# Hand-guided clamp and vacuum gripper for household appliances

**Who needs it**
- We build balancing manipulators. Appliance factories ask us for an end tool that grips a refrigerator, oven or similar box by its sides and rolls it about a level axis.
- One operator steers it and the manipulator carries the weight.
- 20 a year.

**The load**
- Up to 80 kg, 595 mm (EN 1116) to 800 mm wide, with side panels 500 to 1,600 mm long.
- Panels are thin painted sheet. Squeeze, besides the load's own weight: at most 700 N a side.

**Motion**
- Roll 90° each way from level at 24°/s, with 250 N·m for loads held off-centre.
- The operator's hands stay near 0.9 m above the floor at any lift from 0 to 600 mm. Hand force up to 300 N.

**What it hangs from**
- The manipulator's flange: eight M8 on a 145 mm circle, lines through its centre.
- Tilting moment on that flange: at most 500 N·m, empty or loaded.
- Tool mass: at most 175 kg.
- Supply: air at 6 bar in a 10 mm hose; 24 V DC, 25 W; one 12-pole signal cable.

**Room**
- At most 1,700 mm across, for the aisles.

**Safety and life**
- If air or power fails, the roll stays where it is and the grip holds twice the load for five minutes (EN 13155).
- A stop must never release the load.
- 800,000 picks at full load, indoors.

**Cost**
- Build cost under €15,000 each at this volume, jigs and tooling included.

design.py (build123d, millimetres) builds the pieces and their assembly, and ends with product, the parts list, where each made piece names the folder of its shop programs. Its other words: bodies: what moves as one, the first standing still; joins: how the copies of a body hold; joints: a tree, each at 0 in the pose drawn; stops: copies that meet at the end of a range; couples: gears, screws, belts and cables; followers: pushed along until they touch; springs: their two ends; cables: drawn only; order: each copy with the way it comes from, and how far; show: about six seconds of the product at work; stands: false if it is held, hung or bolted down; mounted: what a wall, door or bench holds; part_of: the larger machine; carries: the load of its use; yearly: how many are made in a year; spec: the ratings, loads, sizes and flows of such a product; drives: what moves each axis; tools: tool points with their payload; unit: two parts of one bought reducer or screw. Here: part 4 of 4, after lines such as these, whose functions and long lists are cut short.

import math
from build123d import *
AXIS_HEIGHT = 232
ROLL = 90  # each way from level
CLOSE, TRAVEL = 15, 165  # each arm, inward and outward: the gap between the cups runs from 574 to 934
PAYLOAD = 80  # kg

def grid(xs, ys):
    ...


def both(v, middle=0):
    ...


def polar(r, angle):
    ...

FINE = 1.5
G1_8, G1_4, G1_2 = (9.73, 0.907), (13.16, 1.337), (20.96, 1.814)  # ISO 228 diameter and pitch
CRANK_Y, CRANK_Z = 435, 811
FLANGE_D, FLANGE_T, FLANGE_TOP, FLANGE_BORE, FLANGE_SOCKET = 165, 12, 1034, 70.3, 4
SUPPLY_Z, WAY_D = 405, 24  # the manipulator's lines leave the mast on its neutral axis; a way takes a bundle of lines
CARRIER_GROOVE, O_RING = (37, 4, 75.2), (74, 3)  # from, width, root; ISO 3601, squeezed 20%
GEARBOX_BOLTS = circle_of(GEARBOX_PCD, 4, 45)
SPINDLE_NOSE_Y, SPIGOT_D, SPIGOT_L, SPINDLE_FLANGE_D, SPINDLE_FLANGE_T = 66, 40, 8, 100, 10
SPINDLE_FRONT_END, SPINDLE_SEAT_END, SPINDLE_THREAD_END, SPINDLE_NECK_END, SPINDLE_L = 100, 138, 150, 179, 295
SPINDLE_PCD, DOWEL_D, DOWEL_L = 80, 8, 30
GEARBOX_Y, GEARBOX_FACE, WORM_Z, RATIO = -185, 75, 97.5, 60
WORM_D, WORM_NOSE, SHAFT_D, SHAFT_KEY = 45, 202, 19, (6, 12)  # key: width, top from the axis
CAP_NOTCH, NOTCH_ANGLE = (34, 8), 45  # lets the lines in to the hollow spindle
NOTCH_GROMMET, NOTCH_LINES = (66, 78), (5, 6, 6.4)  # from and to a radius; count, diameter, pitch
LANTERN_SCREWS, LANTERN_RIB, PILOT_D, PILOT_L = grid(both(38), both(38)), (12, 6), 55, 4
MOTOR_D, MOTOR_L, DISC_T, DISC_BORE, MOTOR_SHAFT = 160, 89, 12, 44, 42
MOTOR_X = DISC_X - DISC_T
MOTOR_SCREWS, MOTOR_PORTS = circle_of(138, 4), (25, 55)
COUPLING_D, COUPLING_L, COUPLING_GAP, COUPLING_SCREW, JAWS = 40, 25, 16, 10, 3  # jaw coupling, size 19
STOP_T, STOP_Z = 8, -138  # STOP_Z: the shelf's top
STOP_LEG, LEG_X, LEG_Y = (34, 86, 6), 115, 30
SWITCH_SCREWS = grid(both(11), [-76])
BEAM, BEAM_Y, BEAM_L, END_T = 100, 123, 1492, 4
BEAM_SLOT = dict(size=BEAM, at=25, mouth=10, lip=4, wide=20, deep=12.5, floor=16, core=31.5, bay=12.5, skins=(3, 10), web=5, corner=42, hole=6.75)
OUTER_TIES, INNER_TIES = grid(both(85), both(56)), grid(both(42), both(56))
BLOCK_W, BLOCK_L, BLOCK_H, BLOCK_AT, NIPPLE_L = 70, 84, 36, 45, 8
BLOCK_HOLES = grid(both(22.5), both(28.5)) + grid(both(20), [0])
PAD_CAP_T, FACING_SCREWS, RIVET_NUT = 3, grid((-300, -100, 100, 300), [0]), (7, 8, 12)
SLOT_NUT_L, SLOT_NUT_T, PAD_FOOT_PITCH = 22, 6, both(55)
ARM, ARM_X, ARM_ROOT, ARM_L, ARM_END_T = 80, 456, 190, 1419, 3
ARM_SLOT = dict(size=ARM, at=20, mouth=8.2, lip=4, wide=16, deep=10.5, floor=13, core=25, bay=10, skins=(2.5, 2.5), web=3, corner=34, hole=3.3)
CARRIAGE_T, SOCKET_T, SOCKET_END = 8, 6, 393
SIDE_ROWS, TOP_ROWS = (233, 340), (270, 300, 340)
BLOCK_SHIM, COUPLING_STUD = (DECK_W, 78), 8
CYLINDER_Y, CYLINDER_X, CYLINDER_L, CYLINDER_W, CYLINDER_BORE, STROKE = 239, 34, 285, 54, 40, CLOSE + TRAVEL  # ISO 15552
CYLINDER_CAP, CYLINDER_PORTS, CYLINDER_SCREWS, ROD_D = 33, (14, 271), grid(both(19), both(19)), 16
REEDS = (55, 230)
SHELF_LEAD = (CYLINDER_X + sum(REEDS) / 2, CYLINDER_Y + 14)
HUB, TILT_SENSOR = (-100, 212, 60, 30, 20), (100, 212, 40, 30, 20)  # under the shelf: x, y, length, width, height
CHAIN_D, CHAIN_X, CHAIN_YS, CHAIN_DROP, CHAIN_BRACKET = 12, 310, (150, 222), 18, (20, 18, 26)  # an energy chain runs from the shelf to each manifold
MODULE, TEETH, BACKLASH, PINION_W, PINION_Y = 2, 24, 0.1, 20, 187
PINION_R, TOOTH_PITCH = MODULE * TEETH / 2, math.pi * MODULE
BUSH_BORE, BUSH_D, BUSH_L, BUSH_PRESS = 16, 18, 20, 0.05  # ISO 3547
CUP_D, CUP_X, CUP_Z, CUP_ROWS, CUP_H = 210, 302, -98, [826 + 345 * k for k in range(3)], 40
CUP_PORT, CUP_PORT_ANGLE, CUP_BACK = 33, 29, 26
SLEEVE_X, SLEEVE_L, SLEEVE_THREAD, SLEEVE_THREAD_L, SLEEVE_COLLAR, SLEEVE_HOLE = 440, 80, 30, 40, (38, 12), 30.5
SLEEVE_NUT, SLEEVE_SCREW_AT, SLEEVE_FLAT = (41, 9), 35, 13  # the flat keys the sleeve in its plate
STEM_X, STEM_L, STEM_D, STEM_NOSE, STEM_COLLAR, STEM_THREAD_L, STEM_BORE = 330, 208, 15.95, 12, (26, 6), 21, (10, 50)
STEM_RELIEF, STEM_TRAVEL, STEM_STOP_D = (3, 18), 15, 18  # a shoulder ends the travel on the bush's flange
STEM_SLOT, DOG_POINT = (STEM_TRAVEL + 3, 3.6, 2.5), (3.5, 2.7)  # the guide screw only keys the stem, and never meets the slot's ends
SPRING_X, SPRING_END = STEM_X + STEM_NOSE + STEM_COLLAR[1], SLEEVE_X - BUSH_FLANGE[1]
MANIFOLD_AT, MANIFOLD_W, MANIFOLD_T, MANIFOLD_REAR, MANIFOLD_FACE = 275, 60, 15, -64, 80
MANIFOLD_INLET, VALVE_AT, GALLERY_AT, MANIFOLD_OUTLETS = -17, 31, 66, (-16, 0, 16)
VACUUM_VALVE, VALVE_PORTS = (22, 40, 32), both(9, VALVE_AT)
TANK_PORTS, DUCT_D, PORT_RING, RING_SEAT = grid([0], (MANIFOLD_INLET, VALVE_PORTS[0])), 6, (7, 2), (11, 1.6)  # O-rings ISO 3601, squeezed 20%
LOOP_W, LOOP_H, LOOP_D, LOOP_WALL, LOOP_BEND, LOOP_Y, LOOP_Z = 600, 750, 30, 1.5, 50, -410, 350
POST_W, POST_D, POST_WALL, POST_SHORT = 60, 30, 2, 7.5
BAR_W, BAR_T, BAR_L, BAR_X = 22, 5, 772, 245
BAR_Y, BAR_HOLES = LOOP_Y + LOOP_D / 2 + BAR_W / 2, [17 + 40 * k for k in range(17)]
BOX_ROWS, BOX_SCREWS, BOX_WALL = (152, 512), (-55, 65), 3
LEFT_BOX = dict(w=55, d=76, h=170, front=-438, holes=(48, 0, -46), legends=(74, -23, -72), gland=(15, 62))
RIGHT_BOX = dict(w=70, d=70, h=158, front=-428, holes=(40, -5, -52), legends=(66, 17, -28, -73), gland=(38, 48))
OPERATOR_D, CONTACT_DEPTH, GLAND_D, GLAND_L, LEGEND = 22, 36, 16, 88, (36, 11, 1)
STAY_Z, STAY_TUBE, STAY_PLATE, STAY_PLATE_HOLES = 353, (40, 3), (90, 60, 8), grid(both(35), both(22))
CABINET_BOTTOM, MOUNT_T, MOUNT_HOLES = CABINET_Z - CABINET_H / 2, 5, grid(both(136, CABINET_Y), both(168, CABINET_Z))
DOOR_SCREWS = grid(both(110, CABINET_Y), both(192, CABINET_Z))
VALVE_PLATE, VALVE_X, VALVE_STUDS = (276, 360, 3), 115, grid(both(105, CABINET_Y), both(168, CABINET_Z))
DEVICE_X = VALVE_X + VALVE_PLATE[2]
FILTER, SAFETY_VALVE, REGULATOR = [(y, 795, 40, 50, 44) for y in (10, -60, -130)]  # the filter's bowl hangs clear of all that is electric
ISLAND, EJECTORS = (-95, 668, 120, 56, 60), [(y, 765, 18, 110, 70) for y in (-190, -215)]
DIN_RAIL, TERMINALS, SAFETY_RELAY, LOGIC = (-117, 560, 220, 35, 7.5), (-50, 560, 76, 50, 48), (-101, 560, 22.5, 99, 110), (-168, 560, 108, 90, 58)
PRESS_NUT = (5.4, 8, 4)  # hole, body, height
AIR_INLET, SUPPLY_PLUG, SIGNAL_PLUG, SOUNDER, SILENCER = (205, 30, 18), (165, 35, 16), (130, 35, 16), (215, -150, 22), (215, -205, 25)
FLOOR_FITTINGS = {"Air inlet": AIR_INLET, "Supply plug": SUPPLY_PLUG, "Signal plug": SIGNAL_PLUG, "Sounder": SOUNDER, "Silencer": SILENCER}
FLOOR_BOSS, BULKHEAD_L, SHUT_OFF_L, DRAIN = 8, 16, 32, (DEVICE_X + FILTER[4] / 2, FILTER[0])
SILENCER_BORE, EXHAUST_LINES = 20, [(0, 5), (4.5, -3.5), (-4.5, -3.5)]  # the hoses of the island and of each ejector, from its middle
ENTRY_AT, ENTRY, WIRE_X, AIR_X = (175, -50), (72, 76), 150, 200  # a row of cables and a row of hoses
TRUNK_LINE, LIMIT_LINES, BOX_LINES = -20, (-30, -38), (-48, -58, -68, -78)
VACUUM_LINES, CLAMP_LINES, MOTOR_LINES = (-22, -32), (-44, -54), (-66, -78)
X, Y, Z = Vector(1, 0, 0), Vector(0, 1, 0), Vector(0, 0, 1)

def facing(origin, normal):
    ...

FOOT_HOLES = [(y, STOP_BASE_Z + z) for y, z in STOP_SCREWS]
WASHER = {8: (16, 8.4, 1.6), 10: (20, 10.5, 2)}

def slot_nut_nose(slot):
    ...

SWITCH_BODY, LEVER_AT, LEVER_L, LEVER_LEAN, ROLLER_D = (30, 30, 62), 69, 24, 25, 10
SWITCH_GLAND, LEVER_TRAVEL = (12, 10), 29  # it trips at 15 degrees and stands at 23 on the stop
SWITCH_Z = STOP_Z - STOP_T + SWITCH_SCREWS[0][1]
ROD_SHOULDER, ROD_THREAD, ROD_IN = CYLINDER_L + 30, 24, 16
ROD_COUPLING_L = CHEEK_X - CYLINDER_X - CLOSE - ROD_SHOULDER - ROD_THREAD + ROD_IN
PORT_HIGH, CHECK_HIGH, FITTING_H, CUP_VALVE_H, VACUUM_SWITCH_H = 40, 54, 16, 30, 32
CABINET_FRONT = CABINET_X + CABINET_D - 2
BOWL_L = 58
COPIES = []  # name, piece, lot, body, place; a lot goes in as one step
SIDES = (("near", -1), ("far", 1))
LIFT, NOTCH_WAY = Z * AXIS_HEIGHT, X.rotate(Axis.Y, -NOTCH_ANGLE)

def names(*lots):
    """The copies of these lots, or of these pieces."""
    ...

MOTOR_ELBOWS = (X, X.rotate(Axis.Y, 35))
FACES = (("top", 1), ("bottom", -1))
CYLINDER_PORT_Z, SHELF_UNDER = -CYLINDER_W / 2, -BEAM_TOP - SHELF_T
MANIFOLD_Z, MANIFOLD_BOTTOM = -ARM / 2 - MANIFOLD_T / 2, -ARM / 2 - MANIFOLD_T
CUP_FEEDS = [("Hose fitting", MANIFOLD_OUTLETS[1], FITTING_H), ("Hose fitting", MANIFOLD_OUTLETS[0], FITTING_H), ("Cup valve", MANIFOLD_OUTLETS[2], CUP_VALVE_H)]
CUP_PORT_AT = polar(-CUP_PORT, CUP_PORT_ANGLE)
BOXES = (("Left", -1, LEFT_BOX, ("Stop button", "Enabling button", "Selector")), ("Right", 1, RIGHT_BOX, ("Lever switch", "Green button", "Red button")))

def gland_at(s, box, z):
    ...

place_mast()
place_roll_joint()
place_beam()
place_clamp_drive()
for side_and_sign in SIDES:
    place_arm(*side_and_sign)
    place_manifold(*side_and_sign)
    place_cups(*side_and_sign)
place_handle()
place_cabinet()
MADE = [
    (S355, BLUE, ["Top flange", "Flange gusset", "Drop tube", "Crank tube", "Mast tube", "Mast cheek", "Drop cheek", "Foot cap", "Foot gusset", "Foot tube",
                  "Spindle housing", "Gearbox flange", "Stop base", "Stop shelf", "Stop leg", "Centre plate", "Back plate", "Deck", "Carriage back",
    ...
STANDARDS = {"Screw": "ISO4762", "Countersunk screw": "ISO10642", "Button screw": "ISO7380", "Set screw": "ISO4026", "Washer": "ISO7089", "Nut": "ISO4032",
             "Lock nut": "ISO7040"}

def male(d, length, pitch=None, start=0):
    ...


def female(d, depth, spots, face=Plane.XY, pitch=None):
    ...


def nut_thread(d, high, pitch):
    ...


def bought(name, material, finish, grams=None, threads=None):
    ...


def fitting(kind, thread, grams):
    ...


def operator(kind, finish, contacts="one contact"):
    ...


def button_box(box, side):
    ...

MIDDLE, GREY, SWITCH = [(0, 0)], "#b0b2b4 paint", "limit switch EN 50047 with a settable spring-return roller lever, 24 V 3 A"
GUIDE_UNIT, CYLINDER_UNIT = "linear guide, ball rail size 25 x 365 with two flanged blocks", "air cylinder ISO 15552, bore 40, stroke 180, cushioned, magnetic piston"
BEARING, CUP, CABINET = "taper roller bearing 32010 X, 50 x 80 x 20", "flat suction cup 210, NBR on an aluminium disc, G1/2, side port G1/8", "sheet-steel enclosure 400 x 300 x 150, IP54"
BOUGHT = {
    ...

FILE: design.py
    "Coupling": bought("jaw coupling hub, size 19, bore 19 with keyway", "aluminium", "aluminium", 75,
                       female(6, (COUPLING_D - SHAFT_D) / 2, MIDDLE, facing((-COUPLING_D / 2, 0, COUPLING_SCREW), -X))),
    "Coupling spider": bought("jaw coupling spider, size 19, 98 Shore A, 17 N m", "TPU", "#d01418 plastic", 10),
    "Check valve": fitting("pilot-operated check valve with flow control G1/4, hoses 6", G1_4, 70),
    "Cylinder tee": fitting("long swivel tee with flow control G1/4, hose 6", G1_4, 40),
    "Manifold elbow": fitting("swivel elbow with non-return valve G1/8, hose 6", G1_8, 20),
    "Hose fitting": fitting("fitting G1/8, hose 6", G1_8, 9),
    "Cup valve": fitting("miniature ball valve G1/8, hose 6, vacuum-tight, set with a screwdriver", G1_8, 16),
    "Vacuum valve": bought("3/2 vacuum valve, bistable, 24 V 2 x 2 W, flange ports with seals, vent filter", "aluminium", "#4a5560 paint", 90),
    "Vacuum switch": bought("vacuum switch G1/8, 24 V, set to -60 kPa", "brass", "nickel", 25, male(G1_8[0], 6, G1_8[1])),
    "Chain bracket": bought("end bracket with strain relief for a closed energy chain, 12 across", "PA6", "black plastic", 10),
    "Sensor hub": bought("sensor and valve junction box 24 V, eight M8 sockets, one trunk cable", "PA6", "black plastic", 55),
    "Tilt sensor": bought("inclinometer 24 V 0.5 W, one axis, 0.1 degrees, analogue output", "PA6", "black plastic", 40),
    "Flanged bush": bought("wrapped bronze flanged bush ISO 3547 F 16 x 18 x 17", "bronze", "bronze", 9),
    "Set screw M5x16": bought("hardened dog-point set screw ISO 4028 M5x16", "steel", "blackened steel", 2, male(5, 16 - DOG_POINT[1])),
    "Buffer": bought("hardened stop bolt M8, head 20 x 6, with a sunk polyurethane damper", "steel", "blackened steel", 16, male(8, STOP_T)),
    "Switch lever": bought(SWITCH, "steel", "zinc steel", 12),
    "Limit switch": bought(SWITCH, "zinc", "zinc steel", 130, female(4, 12, grid([x for x, _ in SWITCH_SCREWS], [0]), Plane.XZ)),
    "Rail": bought(GUIDE_UNIT, "steel", "steel", 1170),
    "Guide block": bought(GUIDE_UNIT, "steel", "steel", 590, female(8, 11, BLOCK_HOLES, Plane.XY.offset(BLOCK_H))),
    "Cylinder": bought(CYLINDER_UNIT, "aluminium", "aluminium", 900, female(6, 16, CYLINDER_SCREWS, Plane.XY.offset(CYLINDER_L))
                       + female(6, 16, CYLINDER_SCREWS, facing((0, 0, 0), -Z))
                       + [t for z in CYLINDER_PORTS for t in female(G1_4[0], 11, MIDDLE, facing((0, -CYLINDER_W / 2, z), -Y), G1_4[1])]),
    "Piston rod": bought(CYLINDER_UNIT, "steel", "chrome", 500, male(12, ROD_THREAD, 1.25, ROD_SHOULDER + ROD_THREAD)),
    "Rod coupling": bought("compact floating rod coupling M12 x 1.25 with an M8 stud", "steel", "zinc steel", 75, male(COUPLING_STUD, CARRIAGE_T)
                           + female(12, ROD_IN + 2, MIDDLE, Plane.XY.offset(ROD_COUPLING_L), 1.25)),
    "Reed switch": bought("reed switch 24 V 0.1 A with slot clamp and lead", "PA6", "black plastic", 8),
    "Bush": bought("wrapped bronze bush ISO 3547 16 x 18 x 20", "bronze", "bronze", 8),
    "Cup": bought(CUP, "rubber NBR", "#8e8a81 rubber", 330),
    "Cup disc": bought(CUP, "aluminium", "#75736e paint", 370, female(G1_2[0], STEM_NOSE + 1, MIDDLE, Plane.XY.offset(CUP_H), G1_2[1])
                       + female(G1_8[0], 9, [(CUP_PORT, 0)], Plane.XY.offset(CUP_BACK), G1_8[1])),
    "Sleeve nut": bought("thin nut M30 x 1.5", "steel", "zinc steel", 50, nut_thread(SLEEVE_THREAD, SLEEVE_NUT[1], FINE)),
    "Stop button": operator("latching mushroom stop button", "#d01418 plastic", "two positive-break contacts"),
    "Enabling button": operator("enabling push button", "chrome", "two contacts"),
    "Selector": operator("three-way selector switch", "black plastic", "two contacts"),
    "Lever switch": operator("two-way lever switch", "black plastic", "two contacts"),
    "Green button": operator("lit push button, green", "#14b41e plastic"),
    "Red button": operator("lit push button, red", "#d01418 plastic"),
    "Panel nut": bought("panel nut M22 x 1.5", "PA6", "black plastic", 2, nut_thread(OPERATOR_D, 6, FINE)),
    "Legend plate": bought("self-adhesive legend plate 36 x 11", "aluminium", "#7c7e80 paint", 1),
    "Spiral gland": bought("spiral cable gland M16 x 1.5", "PA6", "black plastic", 12, male(GLAND_D, 8, FINE)),
    "Cabinet": bought(CABINET, "steel", "#d4d7d9 paint", 3500, female(6, 10, VALVE_STUDS, Plane.YZ.offset(VALVE_X))
                      + female(4, 4, DOOR_SCREWS, Plane.YZ.offset(CABINET_FRONT))
                      + [t for x, y, d in FLOOR_FITTINGS.values() for t in female(d, FLOOR_BOSS, [(x, y)], Plane.XY.offset(CABINET_BOTTOM + FLOOR_BOSS), FINE)]),
    "Cabinet door": bought(CABINET, "steel", "#d4d7d9 paint", 1390),
    "Cable entry": bought("cable entry grommet, thirteen holes", "rubber EPDM", "black rubber", 60),
    "Valve island": bought("valve island 24 V 5 x 1 W: two 5/3 valves and a creep valve, piped exhaust", "aluminium", "#4a5560 paint", 560),
    "Filter regulator": bought("filter regulator G1/4 with gauge and automatic drain, 10 bar", "aluminium", "#4a5560 paint", 240),
    "Safety valve": bought("safety exhaust valve G1/4, two monitored channels, 24 V 2 x 2 W", "aluminium", "#4a5560 paint", 320),
    "Clamp regulator": bought("pressure regulator G1/4 with gauge and 24 V pressure switch, 0.5 to 8 bar", "aluminium", "#4a5560 paint", 190),
    "Ejector": bought("vacuum ejector, -85 kPa, 65 l/min, with filter, piped exhaust and its own air-saving valve, 24 V 1 W", "PA6", "#2f66a8 plastic", 200),
    "DIN rail": bought("DIN rail 35 x 7.5 x 220", "steel", "zinc steel", 70),
    "Terminal row": bought("terminal row, 20 triple-deck terminals and a 2 A fuse, clip-on", "PA6", "#9a9a94 plastic", 220),
    "Safety relay": bought("safety relay 24 V 2 W, two-channel inputs for stop and enabling, clip-on", "PA6", "#e8c21a plastic", 180),
    "Logic relay": bought("logic relay 24 V 4 W, 24 inputs of which 4 analogue, 16 outputs, clip-on", "PA6", "#55595c plastic", 320),
    "Air inlet": bought("push-in bulkhead union M18 x 1.5 with a venting hand slide valve, hose 10", "brass", "nickel", 80, male(AIR_INLET[2], BULKHEAD_L, FINE)),
    "Supply plug": bought("supply connector, panel plug M12 A-coded, 24 V 4 A, M16 x 1.5", "brass", "nickel", 25, male(SUPPLY_PLUG[2], BULKHEAD_L, FINE)),
    "Signal plug": bought("signal connector, panel plug M12, 12 poles, 24 V 1.5 A, M16 x 1.5", "brass", "nickel", 25, male(SIGNAL_PLUG[2], BULKHEAD_L, FINE)),
    "Sounder": bought("panel sounder 24 V 1 W, 22 mm, with a back-up capacitor", "PA6", "black plastic", 30, male(SOUNDER[2], FLOOR_BOSS, FINE)),
    "Cable bush": bought("cable grommet for a 24 hole", "rubber EPDM", "black rubber", 2),
    "Cap grommet": bought("slotted cable grommet 34 x 8 for five lines", "rubber EPDM", "black rubber", 2),
    "Lead bush": bought("cable grommet for a 10 hole", "rubber EPDM", "black rubber", 1),
    "Rivet nut": bought("blind rivet nut M5, knurled, small head", "steel", "zinc steel", 2,
                        female(5, RIVET_NUT[2] - 4, MIDDLE, Plane.XY.offset(-4))) | {"set": True},
    "Dowel": {"bought": f"ISO2338 {DOWEL_D}x{DOWEL_L}"},
    "Stem nut": bought("thin self-locking nut M16 x 1.5", "steel", "zinc steel", 21, nut_thread(16, 8, FINE)),
    "Rod nut": bought("piston rod nut M12 x 1.25", "steel", "zinc steel", 9, nut_thread(12, 6, 1.25)),
    "Gland nut": bought("gland lock nut M16 x 1.5", "PA6", "black plastic", 1, nut_thread(GLAND_D, 4, FINE)),
    "Press nut": bought("self-clinching nut M4, knurled", "steel", "zinc steel", 1.4, female(4, PRESS_NUT[2] + 1.4, MIDDLE, Plane.XY.offset(1.4))),
    "O-ring": bought(f"O-ring {O_RING[0]} x {O_RING[1]}", "rubber NBR", "black rubber", 2),
    "Port ring": bought(f"O-ring {PORT_RING[0]} x {PORT_RING[1]}", "rubber NBR", "black rubber", 0.1),
    "Silencer": bought("exhaust silencer M25 x 1.5, 1500 l/min", "PA6", "black plastic", 12, male(SILENCER[2], FLOOR_BOSS, FINE)),
}
for slot_piece, slot, grams in (("Beam slot nut", BEAM_SLOT, 22), ("Arm slot nut", ARM_SLOT, 16)):
    nose = slot_nut_nose(slot)
    BOUGHT[slot_piece] = bought(f"T-slot nut M8 with spring ball for slot {slot['mouth']:.0f}", "steel", "zinc steel", grams,
                                female(8, nose + SLOT_NUT_T, MIDDLE, Plane.XY.offset(nose)))
BOUGHT["Left box"], BOUGHT["Left box lid"] = button_box(LEFT_BOX, -1)
BOUGHT["Right box"], BOUGHT["Right box lid"] = button_box(RIGHT_BOX, 1)
for length in (20, 25):
    BOUGHT[f"Washer screw M8x{length}"] = bought(f"socket cap screw M8x{length} with captive washer, DIN 6900, class 8.8", "steel", "zinc steel",
                                                 threads=male(8, length - WASHER[8][2]))

PIECES = {name: {"folder": name.lower().replace(" ", "_"), "material": material, "finish": finish} for material, finish, group in MADE
          for name in group} | BOUGHT
for _, piece_name, *_ in COPIES:
    if piece_name not in PIECES:
        family, size = piece_name.rsplit(" ", 1)
        PIECES[piece_name] = {"bought": f"{STANDARDS[family]} {size}", "finish": "zinc steel"}
PIECES["Stem sleeve"]["threads"] = (male(SLEEVE_THREAD, SLEEVE_THREAD_L, FINE, SLEEVE_L)
                                    + female(5, (SLEEVE_THREAD - BUSH_D) / 2, MIDDLE, facing((0, SLEEVE_THREAD / 2, SLEEVE_SCREW_AT), Y)))


# ---------------------------------------------------------------- joins

def join(kind, a, b):
    """Copies of a with copies of b: in pairs, or each with the only one."""
    first, second = names(*a.split(", ")), names(*b.split(", "))
    return [[p, q, kind] for p, q in (zip(first, second) if len(first) == len(second) else grid(first, second))]


def welds(*pairs):
    return [j for a, b in pairs for j in join("weld", a, b)]


# MAG fillets on the painted steel; TIG on the lantern, the pad, the stay and the handle (309L filler at its post).
# The mast's mitres and its foot are bevelled and welded through, their toes ground and crack-tested.
JOINS = welds(("Mast tube", "Foot cap"), ("Foot cap", "Foot tube"), ("Foot gusset", "Foot cap"), ("Foot gusset", "Mast tube"), ("Mast tube", "Crank tube"),
              ("Crank tube", "Drop tube"),
              ("Drop tube", "Top flange"), ("Flange gusset", "Top flange"), ("Flange gusset", "Drop tube"),
              ("Mast cheek", "Mast tube"), ("Mast cheek", "Crank tube"),
              ("Drop cheek", "Drop tube"), ("Drop cheek", "Crank tube"), ("Spindle housing", "Foot tube"), ("Gearbox flange", "Spindle housing"),
              ("Lantern flange", "Lantern tube"), ("Lantern rib", "Lantern tube"), ("Stop shelf", "Stop base"), ("Stop leg", "Stop shelf"),
              ("Pad cap", "Pad tube"), ("Pad foot", "Pad tube"),
              ("Handle bow", "Handle post"), ("near bow", "far bow"), ("box bars", "Handle bow"), ("Stay tube", "Stay saddle"),
              ("Stay tube", "inner stay plate"))
for side, _ in SIDES:
    decks, cheeks = f"{side} top deck, {side} bottom deck", (f"{side} outer cheek", f"{side} inner cheek")
    JOINS += welds((decks, f"{side} back"), *[(cheek, others) for cheek in cheeks
                                              for others in (f"{side} back", decks, f"{side} socket plate")])
    JOINS += join("press", f"{side} inner bushes", f"{side} Stem sleeve") + join("press", f"{side} outer bushes", f"{side} Stem sleeve")
JOINS += (join("press", "Front seal", "Spindle housing") + join("press", "Rear seal", "Seal carrier") + join("press", "Dowel", "Spindle")
          + join("press", "pinion bush", "Pinion")
          + join("press", "Cable entry", "Cabinet") + join("snap", "rail devices", "DIN rail") + [[reed, "Cylinder-2", "clamp"]
              for reed in names("Reed switch")])
JOINS += join("press", "Press nut", "Valve plate")  # clinched: the sheet flows into the nut's knurl
JOINS += (join("crimp", "Rivet nut", "Pad tube") + join("press", "mast bush", "Mast tube") + join("press", "front bush, bottom bush", "Beam")
          + join("press", "shelf bush", "Cylinder shelf") + join("press", "drain bush", "Cabinet") + join("press", "Cap grommet", "Gearbox cap"))
LEGEND_BOXES = [f"{hand} box-{k + 1}" for hand, _, box, _ in BOXES for k in range(len(BOX_ROWS)) for _ in box["legends"]]
JOINS += [[legend, box, "glue"] for legend, box in zip(names("Legend plate"), LEGEND_BOXES)]


# ---------------------------------------------------------------- order of assembly

def step(lot, *moves):
    """moves: from the copies' place outward."""
    entry = {"put": [lot] if lot.startswith("@") else names(*lot.split(", "))}
    if len(moves) == 1:
        entry |= {"from": list(moves[0].normalized()), "travel": moves[0].length}
    elif moves:
        entry["path"] = [list(move) for move in moves]
    return entry


def one_by_one(piece, *moves):
    return [{**step(piece, *(move if isinstance(move, tuple) else (move,))), "put": [name]} for name, move in zip(names(piece), moves)]


def group(name, steps, *moves):
    return [{"group": name, "steps": steps}, step("@" + name, *moves)]


def mast_steps():
    """The foot and the straight mast are welded, stress-relieved, bored and faced first; the crank follows, 750 from the bore."""
    return [step("Foot tube"), step("Spindle housing", Y * -170), step("Gearbox flange", Y * -30), step("Foot cap", Z * 30), step("Mast tube", Z * 30),
            step("Foot gusset", Z * 800), step("Crank tube", Y * 80), step("Drop tube", Z * 80), step("Top flange", Z * 30),
            *one_by_one("Flange gusset", X * 60, Y * 60, X * -60, Y * -60),
            step("near cheeks", X * -60), step("far cheeks", X * 60), step("mast bush", X * 20)]


def roll_steps():
    lantern = [step("Lantern tube"), step("inner lantern flange", X * 20), step("outer lantern flange", X * -20),
               *one_by_one("Lantern rib", Y * 30, Z * 30, Y * -30, Z * -30)]
    motor = [step("motor"), step("Motor disc", X * 60), step("motor screws", X * 40), step("motor hub", X * 40), step("motor hub screw", Z * -20),
             step("Motor fitting", Y * 20)]
    steps = [step("Front seal", Y * 30), step("front bearing", Y * -170), step("Spindle", Y * 330), step("Bearing spacer", Y * -290),
             step("rear bearing", Y * -230), step("Lock nut", Y * -200),
             *group("carrier", [step("Seal carrier"), step("Rear seal", Y * 50), step("O-ring", Y * -20)], Y * -210),
             step("Key", Z * 90), step("gearbox", Y * -170),
             *one_by_one("gearbox screws", *[(Y * 34, X * math.copysign(120, x)) for x, _ in GEARBOX_BOLTS]),
             step("Gearbox cap", Y * -30), step("cap screws", Y * -40), step("Cap grommet", NOTCH_WAY * 20),
             step("worm hub", X * -40), step("worm hub screw", Z * -20), step("Coupling spider", X * -20),
             *group("lantern", lantern, X * -140), *one_by_one("lantern screws", *[(X * -30, Z * math.copysign(40, z)) for _, z in LANTERN_SCREWS]),
             *group("air motor", motor, X * -60),
             *one_by_one("disc screws", *[(X * 26, Z * math.copysign(60, z)) for _, z in LANTERN_SCREWS])]
    for side, s in SIDES:
        steps += [*group(f"{side} stop", [step(f"{side} stop base"), step(f"{side} stop shelf", X * 20 * s), step(f"{side} stop leg", Z * -20)], X * 80 * s),
                  step(f"{side} stop screws", X * 80 * s),
                  *one_by_one(f"{side} stop nuts", *[(X * -24 * s, Z * -60)] * len(FOOT_HOLES))]
    centre = [step("Centre plate"), step("strikers", Y * -30)]
    return steps + [step("Buffer", Z * 20), step("switches", Y * 40), step("switch screws", Y * -30), step("Dowel", Y * 30), *group("centre", centre, Y * 30),
                    step("Countersunk screw M10x25", Y * 40)]


def beam_steps():
    steps = [*group("crossbeam", [step("Beam"), step("front bush", Y * -20), step("bottom bush", Z * -20)], Y * 30), step("Back plate", Y * 30),
             *one_by_one("Nut M10", *[Z * math.copysign(30, z) for _, z in INNER_TIES]), step("inner ties", Y * 140),
             step("tie washers", Y * -20), step("outer ties", Y * -140)]
    for face, f in FACES:
        steps += [step(f"{face} rails", Z * 30 * f), step(f"{face} rail screws", Z * 50 * f)]
    for side, s in SIDES:
        carriage = [step(f"{side} back"), *[step(f"{side} {face} deck", Z * 20 * f) for face, f in FACES], step(f"{side} outer cheek", Y * 140),
                    step(f"{side} inner cheek", Y * 140), step(f"{side} socket plate", Y * 220)]
        steps += [step(f"{side} inner slot nuts", X * 620 * s), step(f"{side} outer slot nuts", X * 620 * s),
                  *one_by_one(f"{side} blocks", *[X * 400 * s] * 4), *group(f"{side} carriage", carriage, Y * 130),
                  step(f"{side} beam end", X * 20 * s), step(f"{side} beam end screws", X * 40 * s)]
    steps += [step("Block shim", Y * -100)]
    for face, f in FACES:
        steps += [step(f"{face} deck screws", Z * 50 * f), step(f"{face} rail stops", Z * 30 * f), step(f"{face} rail stop screws", Z * 60 * f)]
    steps += [step("Pinion axle", Y * 30), *group("pinion", [step("Pinion"), step("pinion bush", Y * 30)], Y * 30), step("axle washer", Y * 20),
              step("Screw M10x35", Y * 50),
              step("Rack guide", Y * 40), step("Screw M5x30", Y * 50), step("Rack", Y * 220), step("rack screws", Y * 220)]
    for side, s in SIDES:  # the slot nuts are set on the bench, where their spring balls keep them
        arm = [step(f"{side} arm profile"), *[step(f"{side} slot nuts {y}", Y * -170) for y in sorted({*TOP_ROWS, *SIDE_ROWS, MANIFOLD_AT}, reverse=True)],
               step(f"{side} root plate", Y * -20), step(f"{side} root screws", Y * -30), step(f"{side} tip plate", Y * 20), step(f"{side} tip screws", Y * 30)]
        steps += [*group(f"{side} sealed arm", arm, Y * 5, Z * -160), step(f"{side} top arm screws", Z * 60), step(f"{side} side arm screws", X * 40 * s)]
    shelf = [step("Cylinder shelf"), step("shelf bush", Z * -20), step("shelf devices", Z * -20), step("shelf device screws", Z * -40)]
    steps += [*group("shelf", shelf, Z * -80), step("shelf screws", Z * -40)]
    for side, s in SIDES:
        cylinder = [step(f"{side} cylinder"), step(f"{side} rear foot", X * -20 * s), step(f"{side} rear foot screws", X * -40 * s),
                    step(f"{side} front foot", X * 80 * s), step(f"{side} front foot screws", X * 80 * s), step(f"{side} rod nut", X * 30 * s),
                    step(f"{side} rod coupling", X * 20 * s)]
        steps += group(f"{side} clamp cylinder", cylinder + [step("Reed switch", Z * -20)] * (s > 0), X * -9 * s, Y * 100)
    pad = [step("Pad tube"), step("near pad cap", X * -20), step("far pad cap", X * 20), step("Pad foot", Y * -30), step("Rivet nut", Y * 20)]
    return steps + [step("shelf foot screws", Z * -30), step("shelf foot nuts", Z * 10), step("cylinder fittings", Z * -50), *group("pad", pad, Z * 120),
                    step("pad screws", Z * 40), step("Pad facing", Y * 30), step("facing screws", Y * 40)]


def cup_steps():
    steps = []
    for side, s in SIDES:
        out = X * s
        manifold = [step(f"{side} manifold"), step(f"{side} manifold plug", X * -20), step(f"{side} manifold outlets", Y * 20),
                    step(f"{side} manifold devices", Z * -20), step(f"{side} manifold device screws", Z * -50), step(f"{side} port rings", Z * 10)]
        steps += group(f"{side} vacuum manifold", manifold, Z * -40)
        steps += [step(f"{side} {lot}", out * travel) for lot, travel in (("Outer holder", 30), ("Inner holder", -30), ("Screw M8x100", 120), ("Nut M8", -30))]
        steps += [step(f"{side} Heel spacer", Z * -80), step(f"{side} Screw M6x100", out * -120), step(f"{side} Lock nut M6", out * 20)]
        sleeves = [step(f"{side} Stem sleeve"), step(f"{side} inner bushes", out * -30), step(f"{side} outer bushes", out * 30),
                   step(f"{side} inner sleeve nuts", out * 50)]
        stems = [step(f"{side} cups"), step(f"{side} cup fittings", out * 20), step(f"{side} Stem", out * 30), step(f"{side} Stem spring", out * 200)]
        steps += [*group(f"{side} sleeves", sleeves, out * -130), step(f"{side} outer sleeve nuts", out * 40), *group(f"{side} stems", stems, out * -150),
                  step(f"{side} Stem nut", out * 30), step(f"{side} Set screw M5x16", Z * -30), step(f"{side} Nut M5", Z * -20)]
    return steps + [step("Washer screw M8x25", Z * -50)]


def control_steps():
    stay = [step("Stay tube"), step("Stay saddle", Y * 20), step("inner stay plate", Y * -20)]
    handle = [step("Handle post"), step("near bow", X * -60), step("far bow", X * 60), step("box bars", Y * 30)]
    return [step("Cabinet bracket", X * 60), step("Bracket cap", X * -60), step("Screw M8x50", X * -70), step("Mount plate", X * 30),
            step("mount screws", X * 40), step("Cabinet", X * 30),
            step("cabinet screws", X * 170), *group("valve plate", [step("Valve plate"), step("Press nut", X * -20)], X * 150),
            step("valve plate screws", X * 160), step("devices", X * 150), step("device screws", X * 160),
            *one_by_one("rail devices", *[X * 150] * 3), step("Cable entry", Z * -20), step("floor fittings", Z * -40), step("drain bush", Z * -20),
            step("Cabinet door", X * 20), step("door screws", X * 20),
            *group("stay", stay, Y * -60), step("Stay cap", Y * 40), step("saddle screws", Y * -70), *group("handle", handle, Y * -60),
            step("outer stay plate", Y * -30),
            step("stay plate screws", Y * 70), step("stay nuts", Y * -30), step("boxes", Y * -100), step("near box screws", X * -25), step("far box screws", X * 25),
            step("operators", Y * -50), step("Panel nut", Y * 90), step("Legend plate", Y * -50), step("Spiral gland", Z * 15),
            step("Gland nut", Z * -6, Y * 40), step("box lids", Y * 30), step("lid screws", Y * 30)]


# ---------------------------------------------------------------- hoses and cables

def run(body, radius, *corners):
    """A way through these corners, bent at the radius."""
    points = [Vector(c) for c in corners]
    ways = [(b - a).normalized() for a, b in zip(points, points[1:])]
    marks = [(points[0], ways[0])]
    for point, before, after in zip(points[1:], ways, ways[1:]):
        back = radius * math.tan(math.radians(before.get_angle(after)) / 2)
        marks += [(point - before * back, before), (point + after * back, after)]
    marks.append((points[-1], ways[-1]))
    apart = [m for m, last in zip(marks, [None, *marks]) if not last or (m[0] - last[0]).length > 0.5]
    return [[body, list(point + LIFT), list(way)] for point, way in apart]


def line(d, *runs, finish="black rubber"):
    return {"d": d, "finish": finish, "through": [mark for part in runs for mark in part]}


AIR, VACUUM, GREY_CABLE = "#2f7fd0 plastic", "#cfd2d4 plastic", "#55585a rubber"


def edge(device, across=0, up=0):
    """The y and z of a point on a device: -1 to 1 of its half width and half height."""
    return device[0] + across * device[2] / 2, device[1] + up * device[3] / 2


def top_of(device):
    return edge(device, up=1)[1]


def foot_of(device):
    return edge(device, up=-1)[1]


def hose(d, body, *corners, finish=AIR):
    return line(d, run(body, 3 * d, *corners), finish=finish)


def lead(d, body, *corners):
    return hose(d, body, *corners, finish=GREY_CABLE)


def supply_lines():
    """The manipulator's three lines: down the open tube, out of the mast's side, and up to the cabinet's floor."""
    lines = []
    for d, x, y, lift, (*port, _), out in ((10, -6, 0, 4.5, AIR_INLET, SHUT_OFF_L), (6, -16, -4, -4.5, SUPPLY_PLUG, BULKHEAD_L), (7, -16, 4, -4.5, SIGNAL_PLUG, BULKHEAD_L)):
        z = SUPPLY_Z + lift
        lines.append(hose(d, "frame", (x, CRANK_Y + y, FLANGE_TOP), (x, CRANK_Y + y, CRANK_Z - y), (x, y, CRANK_Z - y), (x, y, z), (60, y, z), (*port, z),
                          (*port, CABINET_BOTTOM - out), finish="black rubber"))
    return lines


def cabinet_air_lines():
    x, front, level, inside = DRAIN[0], DEVICE_X + FILTER[4], FILTER[1] + 8, CABINET_BOTTOM + BULKHEAD_L
    first, second = EJECTORS
    exhaust, *ejector_exhausts = [(SILENCER[0] + u, SILENCER[1] + v) for u, v in EXHAUST_LINES]
    outlet = CABINET_BOTTOM + FLOOR_BOSS
    return [hose(10, "frame", (*AIR_INLET[:2], inside), (*AIR_INLET[:2], 700), (AIR_INLET[0], FILTER[0], FILTER[1] - 14), (front, FILTER[0], FILTER[1] - 14)),
            hose(6, "frame", (*DRAIN, foot_of(FILTER) - BOWL_L), (*DRAIN, CABINET_BOTTOM - 20), finish=VACUUM),
            *[hose(8, "frame", (x, edge(a, -1)[0], level), (x, edge(b, 1)[0], level)) for a, b in ((FILTER, SAFETY_VALVE), (SAFETY_VALVE, REGULATOR))],
            *[hose(d, "frame", (x, y, foot_of(FILTER)), (x, y, top_of(ISLAND))) for d, y in ((8, SAFETY_VALVE[0] + 8), (8, SAFETY_VALVE[0] - 8), (6, REGULATOR[0]))],
            hose(8, "frame", (156, edge(FILTER, -1)[0], 812), (156, -35, 812), (172, -35, 862), (172, first[0], 862), (172, first[0], top_of(first))),
            hose(6, "frame", (165, edge(first, -1)[0], 805), (165, edge(second, 1)[0], 805)),
            hose(10, "frame", (150, edge(ISLAND, -1)[0], 650), (150, -185, 650), (*exhaust, 620), (*exhaust, outlet)),
            *[hose(8, "frame", (DEVICE_X + d[4], d[0], 762), (225, d[0], 762), (*mouth, 660), (*mouth, outlet)) for d, mouth in zip(EJECTORS, ejector_exhausts)]]


def cabinet_leads():
    x, relay, side = DEVICE_X + 24, SAFETY_RELAY[0], edge(TERMINALS, 1)[0]
    arch = lambda d, x, a, b, z: lead(d, "frame", (x, *a), (x, a[0], z), (x, b[0], z), (x, *b))
    return [*[lead(d, "frame", (u, v, CABINET_BOTTOM + BULKHEAD_L), (u, v, z), (u - 5 * (u > x), side, z)) for d, (u, v, _), z in ((6, SUPPLY_PLUG, 550), (7, SIGNAL_PLUG, 566))],
            arch(4, x, (-76, top_of(TERMINALS)), (relay, top_of(SAFETY_RELAY)), 626),
            arch(4, x, (relay, foot_of(SAFETY_RELAY)), (-130, foot_of(LOGIC)), 496),
            arch(7, x - 12, (-80, foot_of(TERMINALS)), (-150, foot_of(LOGIC)), 486),
            lead(5, "frame", (x, -140, top_of(LOGIC)), (x, -140, foot_of(ISLAND))),
            lead(4, "frame", (190, relay, top_of(SAFETY_RELAY)), (190, relay, 720), (190, SAFETY_VALVE[0], 834), (DEVICE_X + SAFETY_VALVE[4] - 4, SAFETY_VALVE[0] + 8, 834)),
            lead(3, "frame", (x - 10, -174, top_of(LOGIC)), (x - 10, -174, FILTER[1] + 8), (x - 10, edge(REGULATOR, -1)[0], FILTER[1] + 8)),
            *[lead(2, "frame", (u, d[0] - 5, top_of(LOGIC)), (u, d[0] - 5, foot_of(d))) for d in EJECTORS for u in both(3, x - 4)],
            *[lead(2, "frame", (SOUNDER[0], y, CABINET_BOTTOM + CONTACT_DEPTH), (SOUNDER[0], y, LOGIC[1]), (DEVICE_X + LOGIC[4], y, LOGIC[1]))
              for y in both(3, SOUNDER[1])]]


def from_island(y):
    return [(165, y, foot_of(ISLAND)), (165, y, 622), (AIR_X, y, 592), (AIR_X, y, 420)]


def frame_lines():
    lines, terminal_foot = [], foot_of(TERMINALS)
    for k, (y, port, way) in enumerate(zip(MOTOR_LINES, MOTOR_PORTS, MOTOR_ELBOWS)):
        elbow, beside = Vector(MOTOR_X - port, GEARBOX_Y + MOTOR_D / 2 - 1 + FITTING_H, WORM_Z), -62 - 10 * k
        lines.append(line(8, run("frame", 24, *from_island(y), (58, 4 - 10 * k, 300), (58, 4 - 10 * k, 150), (75, beside, 100), (40, beside, 62),
                                 (-90, beside, 62), elbow + way * 56, elbow + way * FITTING_H)))
    for (side, s), y in zip(SIDES, LIMIT_LINES):
        gland, beside = Vector(s * LEG_X + SWITCH_BODY[0] / 2 + SWITCH_GLAND[1], LEG_Y + SWITCH_BODY[1] / 2, SWITCH_Z + SWITCH_GLAND[0]), 22 + 3 * s
        round_foot = [(158, beside, -100)] if s > 0 else [(75, -48, -90), (75, -48, -182), (-40, 30, -182)]
        lines.append(line(4, run("frame", 12, (WIRE_X, y, terminal_foot), (WIRE_X, y, 400), (66, beside, 320), (66, beside, -80), *round_foot,
                                 gland + X * 18, gland)))
    behind_post, behind_loop, under_bow = LOOP_Y + POST_D / 2 + 4, BAR_Y + BAR_W / 2 + 4, LOOP_Z + LOOP_H / 2 - 12
    ends = [(s, box, z) for _, s, box, _ in BOXES for z in BOX_ROWS]
    for k, ((s, box, z), y) in enumerate(zip(ends, BOX_LINES)):
        tip, lower = gland_at(s, box, z) + Z * GLAND_L, z == BOX_ROWS[0]
        x, stay = 6 * k - 4, STAY_Z + 9 - 6 * k
        leader = [(WIRE_X, y, terminal_foot), (WIRE_X, y, 440), (25, y - 40, stay), (25, -310 - 7 * k, stay), (25, -335 - 7 * k, STAY_Z + 40),
                  (x, behind_post + 16, STAY_Z + 70), (x, behind_post, STAY_Z + 110), (x, behind_post, under_bow - 6 * lower)]
        to_gland = ([(s * (BAR_X - 90), behind_post, under_bow - 6), (s * (BAR_X - 25), behind_loop, under_bow - 6), (s * (BAR_X + 8), behind_loop, under_bow - 6),
                     (s * (BAR_X + 8), behind_loop, tip.Z + 70), (tip.X, tip.Y, tip.Z + 25)] if lower
                    else [(tip.X - s * 50, behind_post, under_bow + 4), (tip.X, tip.Y, under_bow + 4)])
        inside, middle = gland_at(s, box, z) - Z * 12, s * (BAR_X - box["w"] / 2)
        lines.append(line(6, run("frame", 18, *leader, *to_gland, inside)))
        for n, height in enumerate(box["holes"], -1):
            lines.append(lead(3, "frame", inside + X * 2 * n, (inside.X + 3 * n, inside.Y, z + height), (middle, box["front"] + CONTACT_DEPTH, z + height)))
    return lines


CHAIN_Z, OPEN_Z, CLOSE_Z = SHELF_UNDER - CHAIN_DROP, CYLINDER_PORT_Z - PORT_HIGH, CYLINDER_PORT_Z - CHECK_HIGH
CHAIN_MOUTH, CHAIN_TURN = CHAIN_X + CHAIN_BRACKET[0] / 2, 210


def into_chain(s, lift):
    lane, z = CHAIN_YS[0] - 36, CHAIN_Z + lift
    return [(s * 130, lane, z), (s * (CHAIN_MOUTH + 18), lane, z), (s * (CHAIN_MOUTH + 18), CHAIN_YS[0], z), (s * CHAIN_MOUTH, CHAIN_YS[0], z)]

def roll_lines():
    """Five lines enter by the gearbox cap, twist with the roll along the hollow spindle, and leave under the beam's middle."""
    def from_ejector(k):
        (y, *_), down = EJECTORS[k], VACUUM_LINES[k]
        return [(180, y, foot_of(EJECTORS[k])), (180, y, 684 - 12 * k), (210, y + 40, 684 - 12 * k), (210, down, 684 - 12 * k), (AIR_X, down, 580), (AIR_X, down, 420)]

    trunk = [(WIRE_X, TRUNK_LINE, foot_of(TERMINALS)), (WIRE_X, TRUNK_LINE, 400)]
    hub = Vector(HUB[0] + HUB[2] / 2, HUB[1], SHELF_UNDER - HUB[4] + 6)
    routes = [(162, GREY_CABLE, trunk, [(-5, 125, -80), (-5, HUB[1] - 24, -80), hub + X * 22, hub]),
              (90, AIR, from_island(CLAMP_LINES[0]), [(0, 128, -75), (0, 205, -75), (0, CYLINDER_Y - 3, OPEN_Z)]),
              (234, VACUUM, from_ejector(0), [(-3, 119, CHAIN_Z + 2), *into_chain(-1, 2)]),
              (18, AIR, from_island(CLAMP_LINES[1]), [(5, 125, CLOSE_Z), (5, CYLINDER_Y - 3, CLOSE_Z)]),
              (306, VACUUM, from_ejector(1), [(3, 119, CHAIN_Z + 2), *into_chain(1, 2)])]
    lines, notch = [], GEARBOX_Y - GEARBOX_FACE - CAP_NOTCH[1] / 2
    for lane, (angle, finish, head, tail) in enumerate(routes, -2):
        x, z = polar(5.2, angle)
        (a, b), (c, d) = polar(1, NOTCH_ANGLE), polar(NOTCH_LINES[2] * lane, NOTCH_ANGLE - 90)
        radial_at = lambda r: (a * r + c, notch, b * r + d)
        lines.append(line(NOTCH_LINES[1], run("frame", 18, *head, radial_at(230), radial_at(44), (x, notch, z), (x, SPINDLE_NOSE_Y - SPINDLE_L - 8, z)),
                          run("beam", 18, (x, SPINDLE_NOSE_Y, z), (x, BEAM_Y + z, z), *tail), finish=finish))
    return lines


def beam_lines():
    rear, front = (CYLINDER_X + p for p in CYLINDER_PORTS)
    across = lambda a, b, z: hose(6, "beam", (a, CYLINDER_Y, z), (b, CYLINDER_Y, z))
    hub_face, slot = SHELF_UNDER - HUB[4], CYLINDER_PORT_Z + 5
    lines = [across(*both(rear - FITTING_H), OPEN_Z), across(*both(front - FITTING_H), CLOSE_Z),
             *[across(s * (rear + FITTING_H), s * (front - FITTING_H), OPEN_Z) for _, s in SIDES]]
    to_hub = lambda y, z, socket: [(60, y, z), (HUB[0] + socket, y, z), (HUB[0] + socket, y, hub_face)]
    for reed, k in zip(REEDS, (-1, 1)):
        x, y = SHELF_LEAD[0] + 1.5 * k, SHELF_LEAD[1]
        lines.append(lead(3, "beam", (CYLINDER_X + reed - 13 * k, y, slot), (x, y, slot), (x, y, -90), *to_hub(HUB[1] + 7.5, -90 + 2 * k, 15 + 7.5 * k)))
    lines.append(lead(3, "beam", (TILT_SENSOR[0], HUB[1], hub_face), (TILT_SENSOR[0], HUB[1], -88), *to_hub(HUB[1] - 7.5, -88, 22.5)))
    for side, s in SIDES:
        arm, middle, inlet, half = f"{side} arm", s * ARM_X, MANIFOLD_AT + MANIFOLD_INLET, CHAIN_BRACKET[0] / 2
        socket, (fixed, moving), out = (HUB[0] - 15 + 7.5 * s, HUB[1] - 7.5), CHAIN_YS, lambda x: middle + s * x
        lines.append(lead(4, "beam", (*socket, hub_face), (*socket, -92), (socket[0], fixed - 36, -88), *into_chain(s, -3.5)[s < 0:]))
        lines.append(line(CHAIN_D, run("beam", (moving - fixed) / 2, (s * CHAIN_MOUTH, fixed, CHAIN_Z), (s * (CHAIN_TURN - 36), fixed, CHAIN_Z),
                                       (s * (CHAIN_TURN - 36), moving, CHAIN_Z), (s * CHAIN_TURN, moving, CHAIN_Z)),
                          run(arm, 0, (out(-70), moving, CHAIN_Z), (out(half), moving, CHAIN_Z)), finish="black plastic"))
        elbow, coil, under = MANIFOLD_BOTTOM - FITTING_H, MANIFOLD_BOTTOM - VACUUM_VALVE[2] + 8, MANIFOLD_BOTTOM - VACUUM_SWITCH_H
        lines += [hose(6, arm, (out(half), moving, elbow), (out(34), moving, elbow), (out(34), inlet, elbow), (out(FITTING_H), inlet, elbow), finish=VACUUM),
                  lead(4, arm, (out(half), moving, CHAIN_Z - 3.5), (out(30), moving, coil), (out(30), MANIFOLD_AT + VALVE_PORTS[0], coil),
                       (out(VACUUM_VALVE[0] / 2 - 1), MANIFOLD_AT + VALVE_PORTS[0], coil)),
                  lead(3, arm, (out(30), MANIFOLD_AT, coil), (out(30), MANIFOLD_AT + GALLERY_AT, under + 4), (out(8), MANIFOLD_AT + GALLERY_AT, under + 4))]
        for k, (row, (_, outlet, length)) in enumerate(zip(CUP_ROWS, CUP_FEEDS), 1):
            start, slot, drop = (out(outlet), MANIFOLD_AT + MANIFOLD_FACE + length, MANIFOLD_Z), out(outlet * ARM_SLOT["at"] / 16), row - 75
            lie = -ARM / 2 + 7.2 if outlet else MANIFOLD_Z
            into_slot = [(start[0], 405, MANIFOLD_Z), (slot, 440, MANIFOLD_Z), (slot, 460, MANIFOLD_Z), (slot, 500, lie)] if outlet else []
            port = (s * (CUP_X + CUP_BACK + FITTING_H), row + CUP_PORT_AT[0], CUP_Z + CUP_PORT_AT[1])
            lines.append(line(6, run(arm, 18, start, *into_slot, (slot, drop, lie), (slot, drop, -80)),
                              run(f"{side} cup {k}", 18, (port[0] + s * 12, *port[1:]), port), finish=VACUUM))
    return lines


# From the manipulator, each plugged in under the cabinet: air at 6 bar, 600 l/min; 24 V DC, 2 A; and a 12-pole signal cable.
#   Signals out: load gripped (the balancer changes to its loaded pressure), up, down, and both stop channels. In: load set down.
# Air: hand shut-off > filter regulator (its bowl drains through the floor) > both ejectors, and > safety valve > island and clamp regulator.
#   Island and ejectors each have their own exhaust hose to the silencer. Motor: 5/3 valve, two 8 mm hoses; a creep valve throttles it to 4 degrees a second.
#   Cylinders: clamp regulator > 5/3 valve > two 6 mm hoses. A check valve in each rod port, piloted from the opening hose, holds the clamp if a hose tears.
# Vacuum, for each arm: ejector > 6 mm hose > non-return elbow > the arm's hollow > vacuum valve > vacuum switch > a hose for each cup.
#   Every cup in use lies open to the switch, so that it makes only when all have sealed; the tip cup's ball valve is shut for short loads.
#   The vacuum valve is bistable: one coil joins the cups to the reserve, the other shuts the reserve and vents the cups, which lets the load go.
#   With both supplies lost or a line torn it stays as it is, and 4.4 litres hold twice the load for five minutes at a leak of 0.5 l/min an arm (EN 13155).
# 24 V, 25 W: fuse in the terminal row > safety relay (2 W), logic relay (4 W), ejectors (1 W each), sensors, lamps and sounder.
# Safety relay: the two stop buttons in series and the two enabling buttons, each on two channels. Its own cable feeds both coils of the safety valve
#   (2 W each), and its second output the release coils, so that nothing moves or lets go unless an enabling button is held and no stop is pressed.
# Logic relay, 22 inputs: selectors 4, levers 4, green 2, red 2, safety relay 1, limit switches 2, reed switches 2, vacuum switches 2, clamp pressure 1,
#   inclinometer 1, load set down 1. 15 outputs: island 5 (1 W each), hold and release 2 (2 W an arm), lamps 4, sounder 1, gripped, up and down 3.
#   The selector gives the other hand's lever to the arms, the roll or the lift. Green grips; "gripped" and the green lamps come on once both vacuum
#   switches and the clamp pressure have stood for two seconds. "Gripped" then holds itself while either vacuum switch is made: a stop or a released
#   enabling button vents the clamp regulator, and must leave the balancer loaded.
#   Red releases, and the arms open, only with the load set down. Lost vacuum or supply puts out the green lamps and sounds the sounder.
#   The inclinometer starts the creep 10 degrees before level and before each limit switch, and stops the roll at level.
# Cables: 6 mm to each button box, split into a lead for each contact block; 4 mm to each limit switch; a 6 mm trunk through the spindle to the sensor hub,
#   and from there leads to reed switches and inclinometer and, through each energy chain, to vacuum valve and vacuum switch.
#   Each of these holds its own return. The ejectors and the sounder each have two single wires.
# Cable ties, hose tees and the fittings on the cabinet's devices are left out
CABLES = supply_lines() + cabinet_air_lines() + cabinet_leads() + frame_lines() + roll_lines() + beam_lines()


def lifted(x, y, z):
    return [x, y, z + AXIS_HEIGHT]


BODIES = {}
for copy_name, _, _, body_name, _ in COPIES:
    BODIES.setdefault(body_name, []).append(copy_name)
STEMS = [(side, s, k, y, 3 * (s > 0) + k) for side, s in SIDES for k, y in enumerate(CUP_ROWS, 1)]
MM_PER_DEGREE = math.radians(PINION_R)
APPLIANCE, GRIP = 595, 5  # width by EN 1116; the stems give this much under the full clamp
TOUCH = APPLIANCE / 2 - CUP_X

product = {
    "name": "Hand-guided clamp and vacuum gripper with a rolling crossbeam",
    "yearly": 20,
    "part_of": "industrial balancing manipulator",
    "stands": False,
    "mounted": ["Top flange-1"],
    "pieces": PIECES,
    "bodies": BODIES,
    "joins": JOINS,
    "joints": [
        {"name": "roll", "type": "hinge", "on": "frame", "moves": "beam", "at": lifted(0, 0, 0), "axis": [0, 1, 0], "range": [-ROLL, ROLL]},
        {"name": "worm", "type": "hinge", "on": "frame", "moves": "worm", "at": lifted(0, GEARBOX_Y, WORM_Z), "axis": [1, 0, 0]},
        {"name": "pinion", "type": "hinge", "on": "beam", "moves": "pinion", "at": lifted(0, PINION_Y + PINION_W / 2, 0), "axis": [0, 1, 0]},
        *[{"name": f"{side} lever", "type": "hinge", "on": "frame", "moves": f"{side} lever", "at": lifted(s * LEG_X, LEG_Y + SWITCH_BODY[1], SWITCH_Z
            + LEVER_AT), "axis": [0, -s, 0],
           "range": [0, LEVER_TRAVEL]} for side, s in SIDES],
        *[{"name": f"{side} arm", "type": "slide", "on": "beam", "moves": f"{side} arm", "at": lifted(s * ARM_X, BEAM_Y, 0), "axis": [s, 0, 0],
           "range": [-CLOSE, TRAVEL]} for side, s in SIDES],
        *[{"name": f"{side} cup {k}", "type": "slide", "on": f"{side} arm", "moves": f"{side} cup {k}", "at": lifted(s * ARM_X, y, CUP_Z), "axis": [s, 0, 0],
           "range": [0, STEM_TRAVEL]}
          for side, s, k, y, _ in STEMS]],
    "couples": [
        {"follows": "worm", "drive": "roll", "ratio": RATIO, "between": ["Worm-1", "Worm wheel-1"], "unit": True},
        {"follows": "pinion", "drive": "near arm", "ratio": -1 / MM_PER_DEGREE, "between": ["Pinion-1", "Rack-1"]},
        {"follows": "far arm", "drive": "pinion", "ratio": -MM_PER_DEGREE, "between": ["Rack-2", "Pinion-1"]}],
    "followers": [{"joint": f"{side} lever", "between": [f"Switch lever-{n}", f"{side.title()} striker-1"], "toward": -1}
                  for n, (side, _) in enumerate(SIDES, 1)],
    "stops": [
        {"joint": "roll", "at": -ROLL, "between": ["Near striker-1", "Buffer-1"]},
        {"joint": "roll", "at": ROLL, "between": ["Far striker-1", "Buffer-2"]},
        *[{"joint": f"{side} arm", "at": end, "between": [f"Piston rod-{n}", f"Cylinder-{n}"]} for n, (side, _) in enumerate(SIDES, 1) for end in (-CLOSE, TRAVEL)],
        *[stop for side, _, k, _, n in STEMS for stop in (
            {"joint": f"{side} cup {k}", "at": 0, "between": [f"Stem nut-{n}", f"Stem sleeve-{n}"]},
            {"joint": f"{side} cup {k}", "at": STEM_TRAVEL, "between": [f"Stem-{n}", f"Flanged bush-{n}"]})]],
    "springs": [{"copy": f"Stem spring-{n}", "from": [f"{side} cup {k}", lifted(s * SPRING_X, y, CUP_Z)],
                 "to": [f"{side} arm", lifted(s * SPRING_END, y, CUP_Z)]} for side, s, k, y, n in STEMS],
    # Roll: 10 N m (16 at stall) x 60 x 0.42, held by the self-locking worm. Arms: the pistons' rod side at 6 bar, held by pilot check valves.
    # The cylinders push through floating couplings, so only the rails carry the load's weight.
    "drives": [
        {"joint": "roll", "by": ["Air motor-1", "Motor rotor-1"], "rated": 250, "peak": 400, "speed": 24, "brake": False},
        *[{"joint": f"{side} arm", "by": [f"Cylinder-{n}", f"Piston rod-{n}"], "rated": 630, "peak": 630, "speed": 80, "brake": False}
          for n, (side, _) in enumerate(SIDES, 1)]],
    "tools": [{"on": f"Arm-{n}", "at": lifted(s * CUP_X, CUP_ROWS[1], CUP_Z), "payload_kg": PAYLOAD / 2} for n, (_, s) in enumerate(SIDES, 1)],
    "carries": [{"on": names("Cup disc"), "newtons": 10 * PAYLOAD}],
    "cables": CABLES,
    "order": mast_steps() + roll_steps() + beam_steps() + cup_steps() + control_steps(),
    "show": [
        {"move": {"near arm": TRAVEL}, "seconds": 1},
        {"move": {"near arm": TOUCH}, "seconds": 1},
        {"move": {"near arm": TOUCH - GRIP, **{f"{side} cup {k}": GRIP for side, _, k, _, _ in STEMS}}, "seconds": 0.4},
        {"move": {"roll": ROLL}, "seconds": 1.5},
        {"move": {"roll": -ROLL / 2}, "seconds": 1.8},
        {"move": {"roll": 0}, "seconds": 0.8},
        {"move": {"near arm": TRAVEL / 2, **{f"{side} cup {k}": 0 for side, _, k, _, _ in STEMS}}, "seconds": 0.7}],
    "spec": {"grams": 162000, "volts": 24, "watts": 25, "mates": [["Top flange-1", "PCD 145"]],
             "flows": [{"of": "air", "bar": 0.85, "bore": 4, "in": lifted(-CUP_X - CUP_BACK - FITTING_H + 2, CUP_ROWS[0] + CUP_PORT_AT[0], CUP_Z
                 + CUP_PORT_AT[1]),
                        "out": lifted(-CUP_X - 9, CUP_ROWS[0] + CUP_PORT_AT[0], CUP_Z + CUP_PORT_AT[1])}],
             "loads": [{"joint": "roll", "newton_metres": 250}]},
}
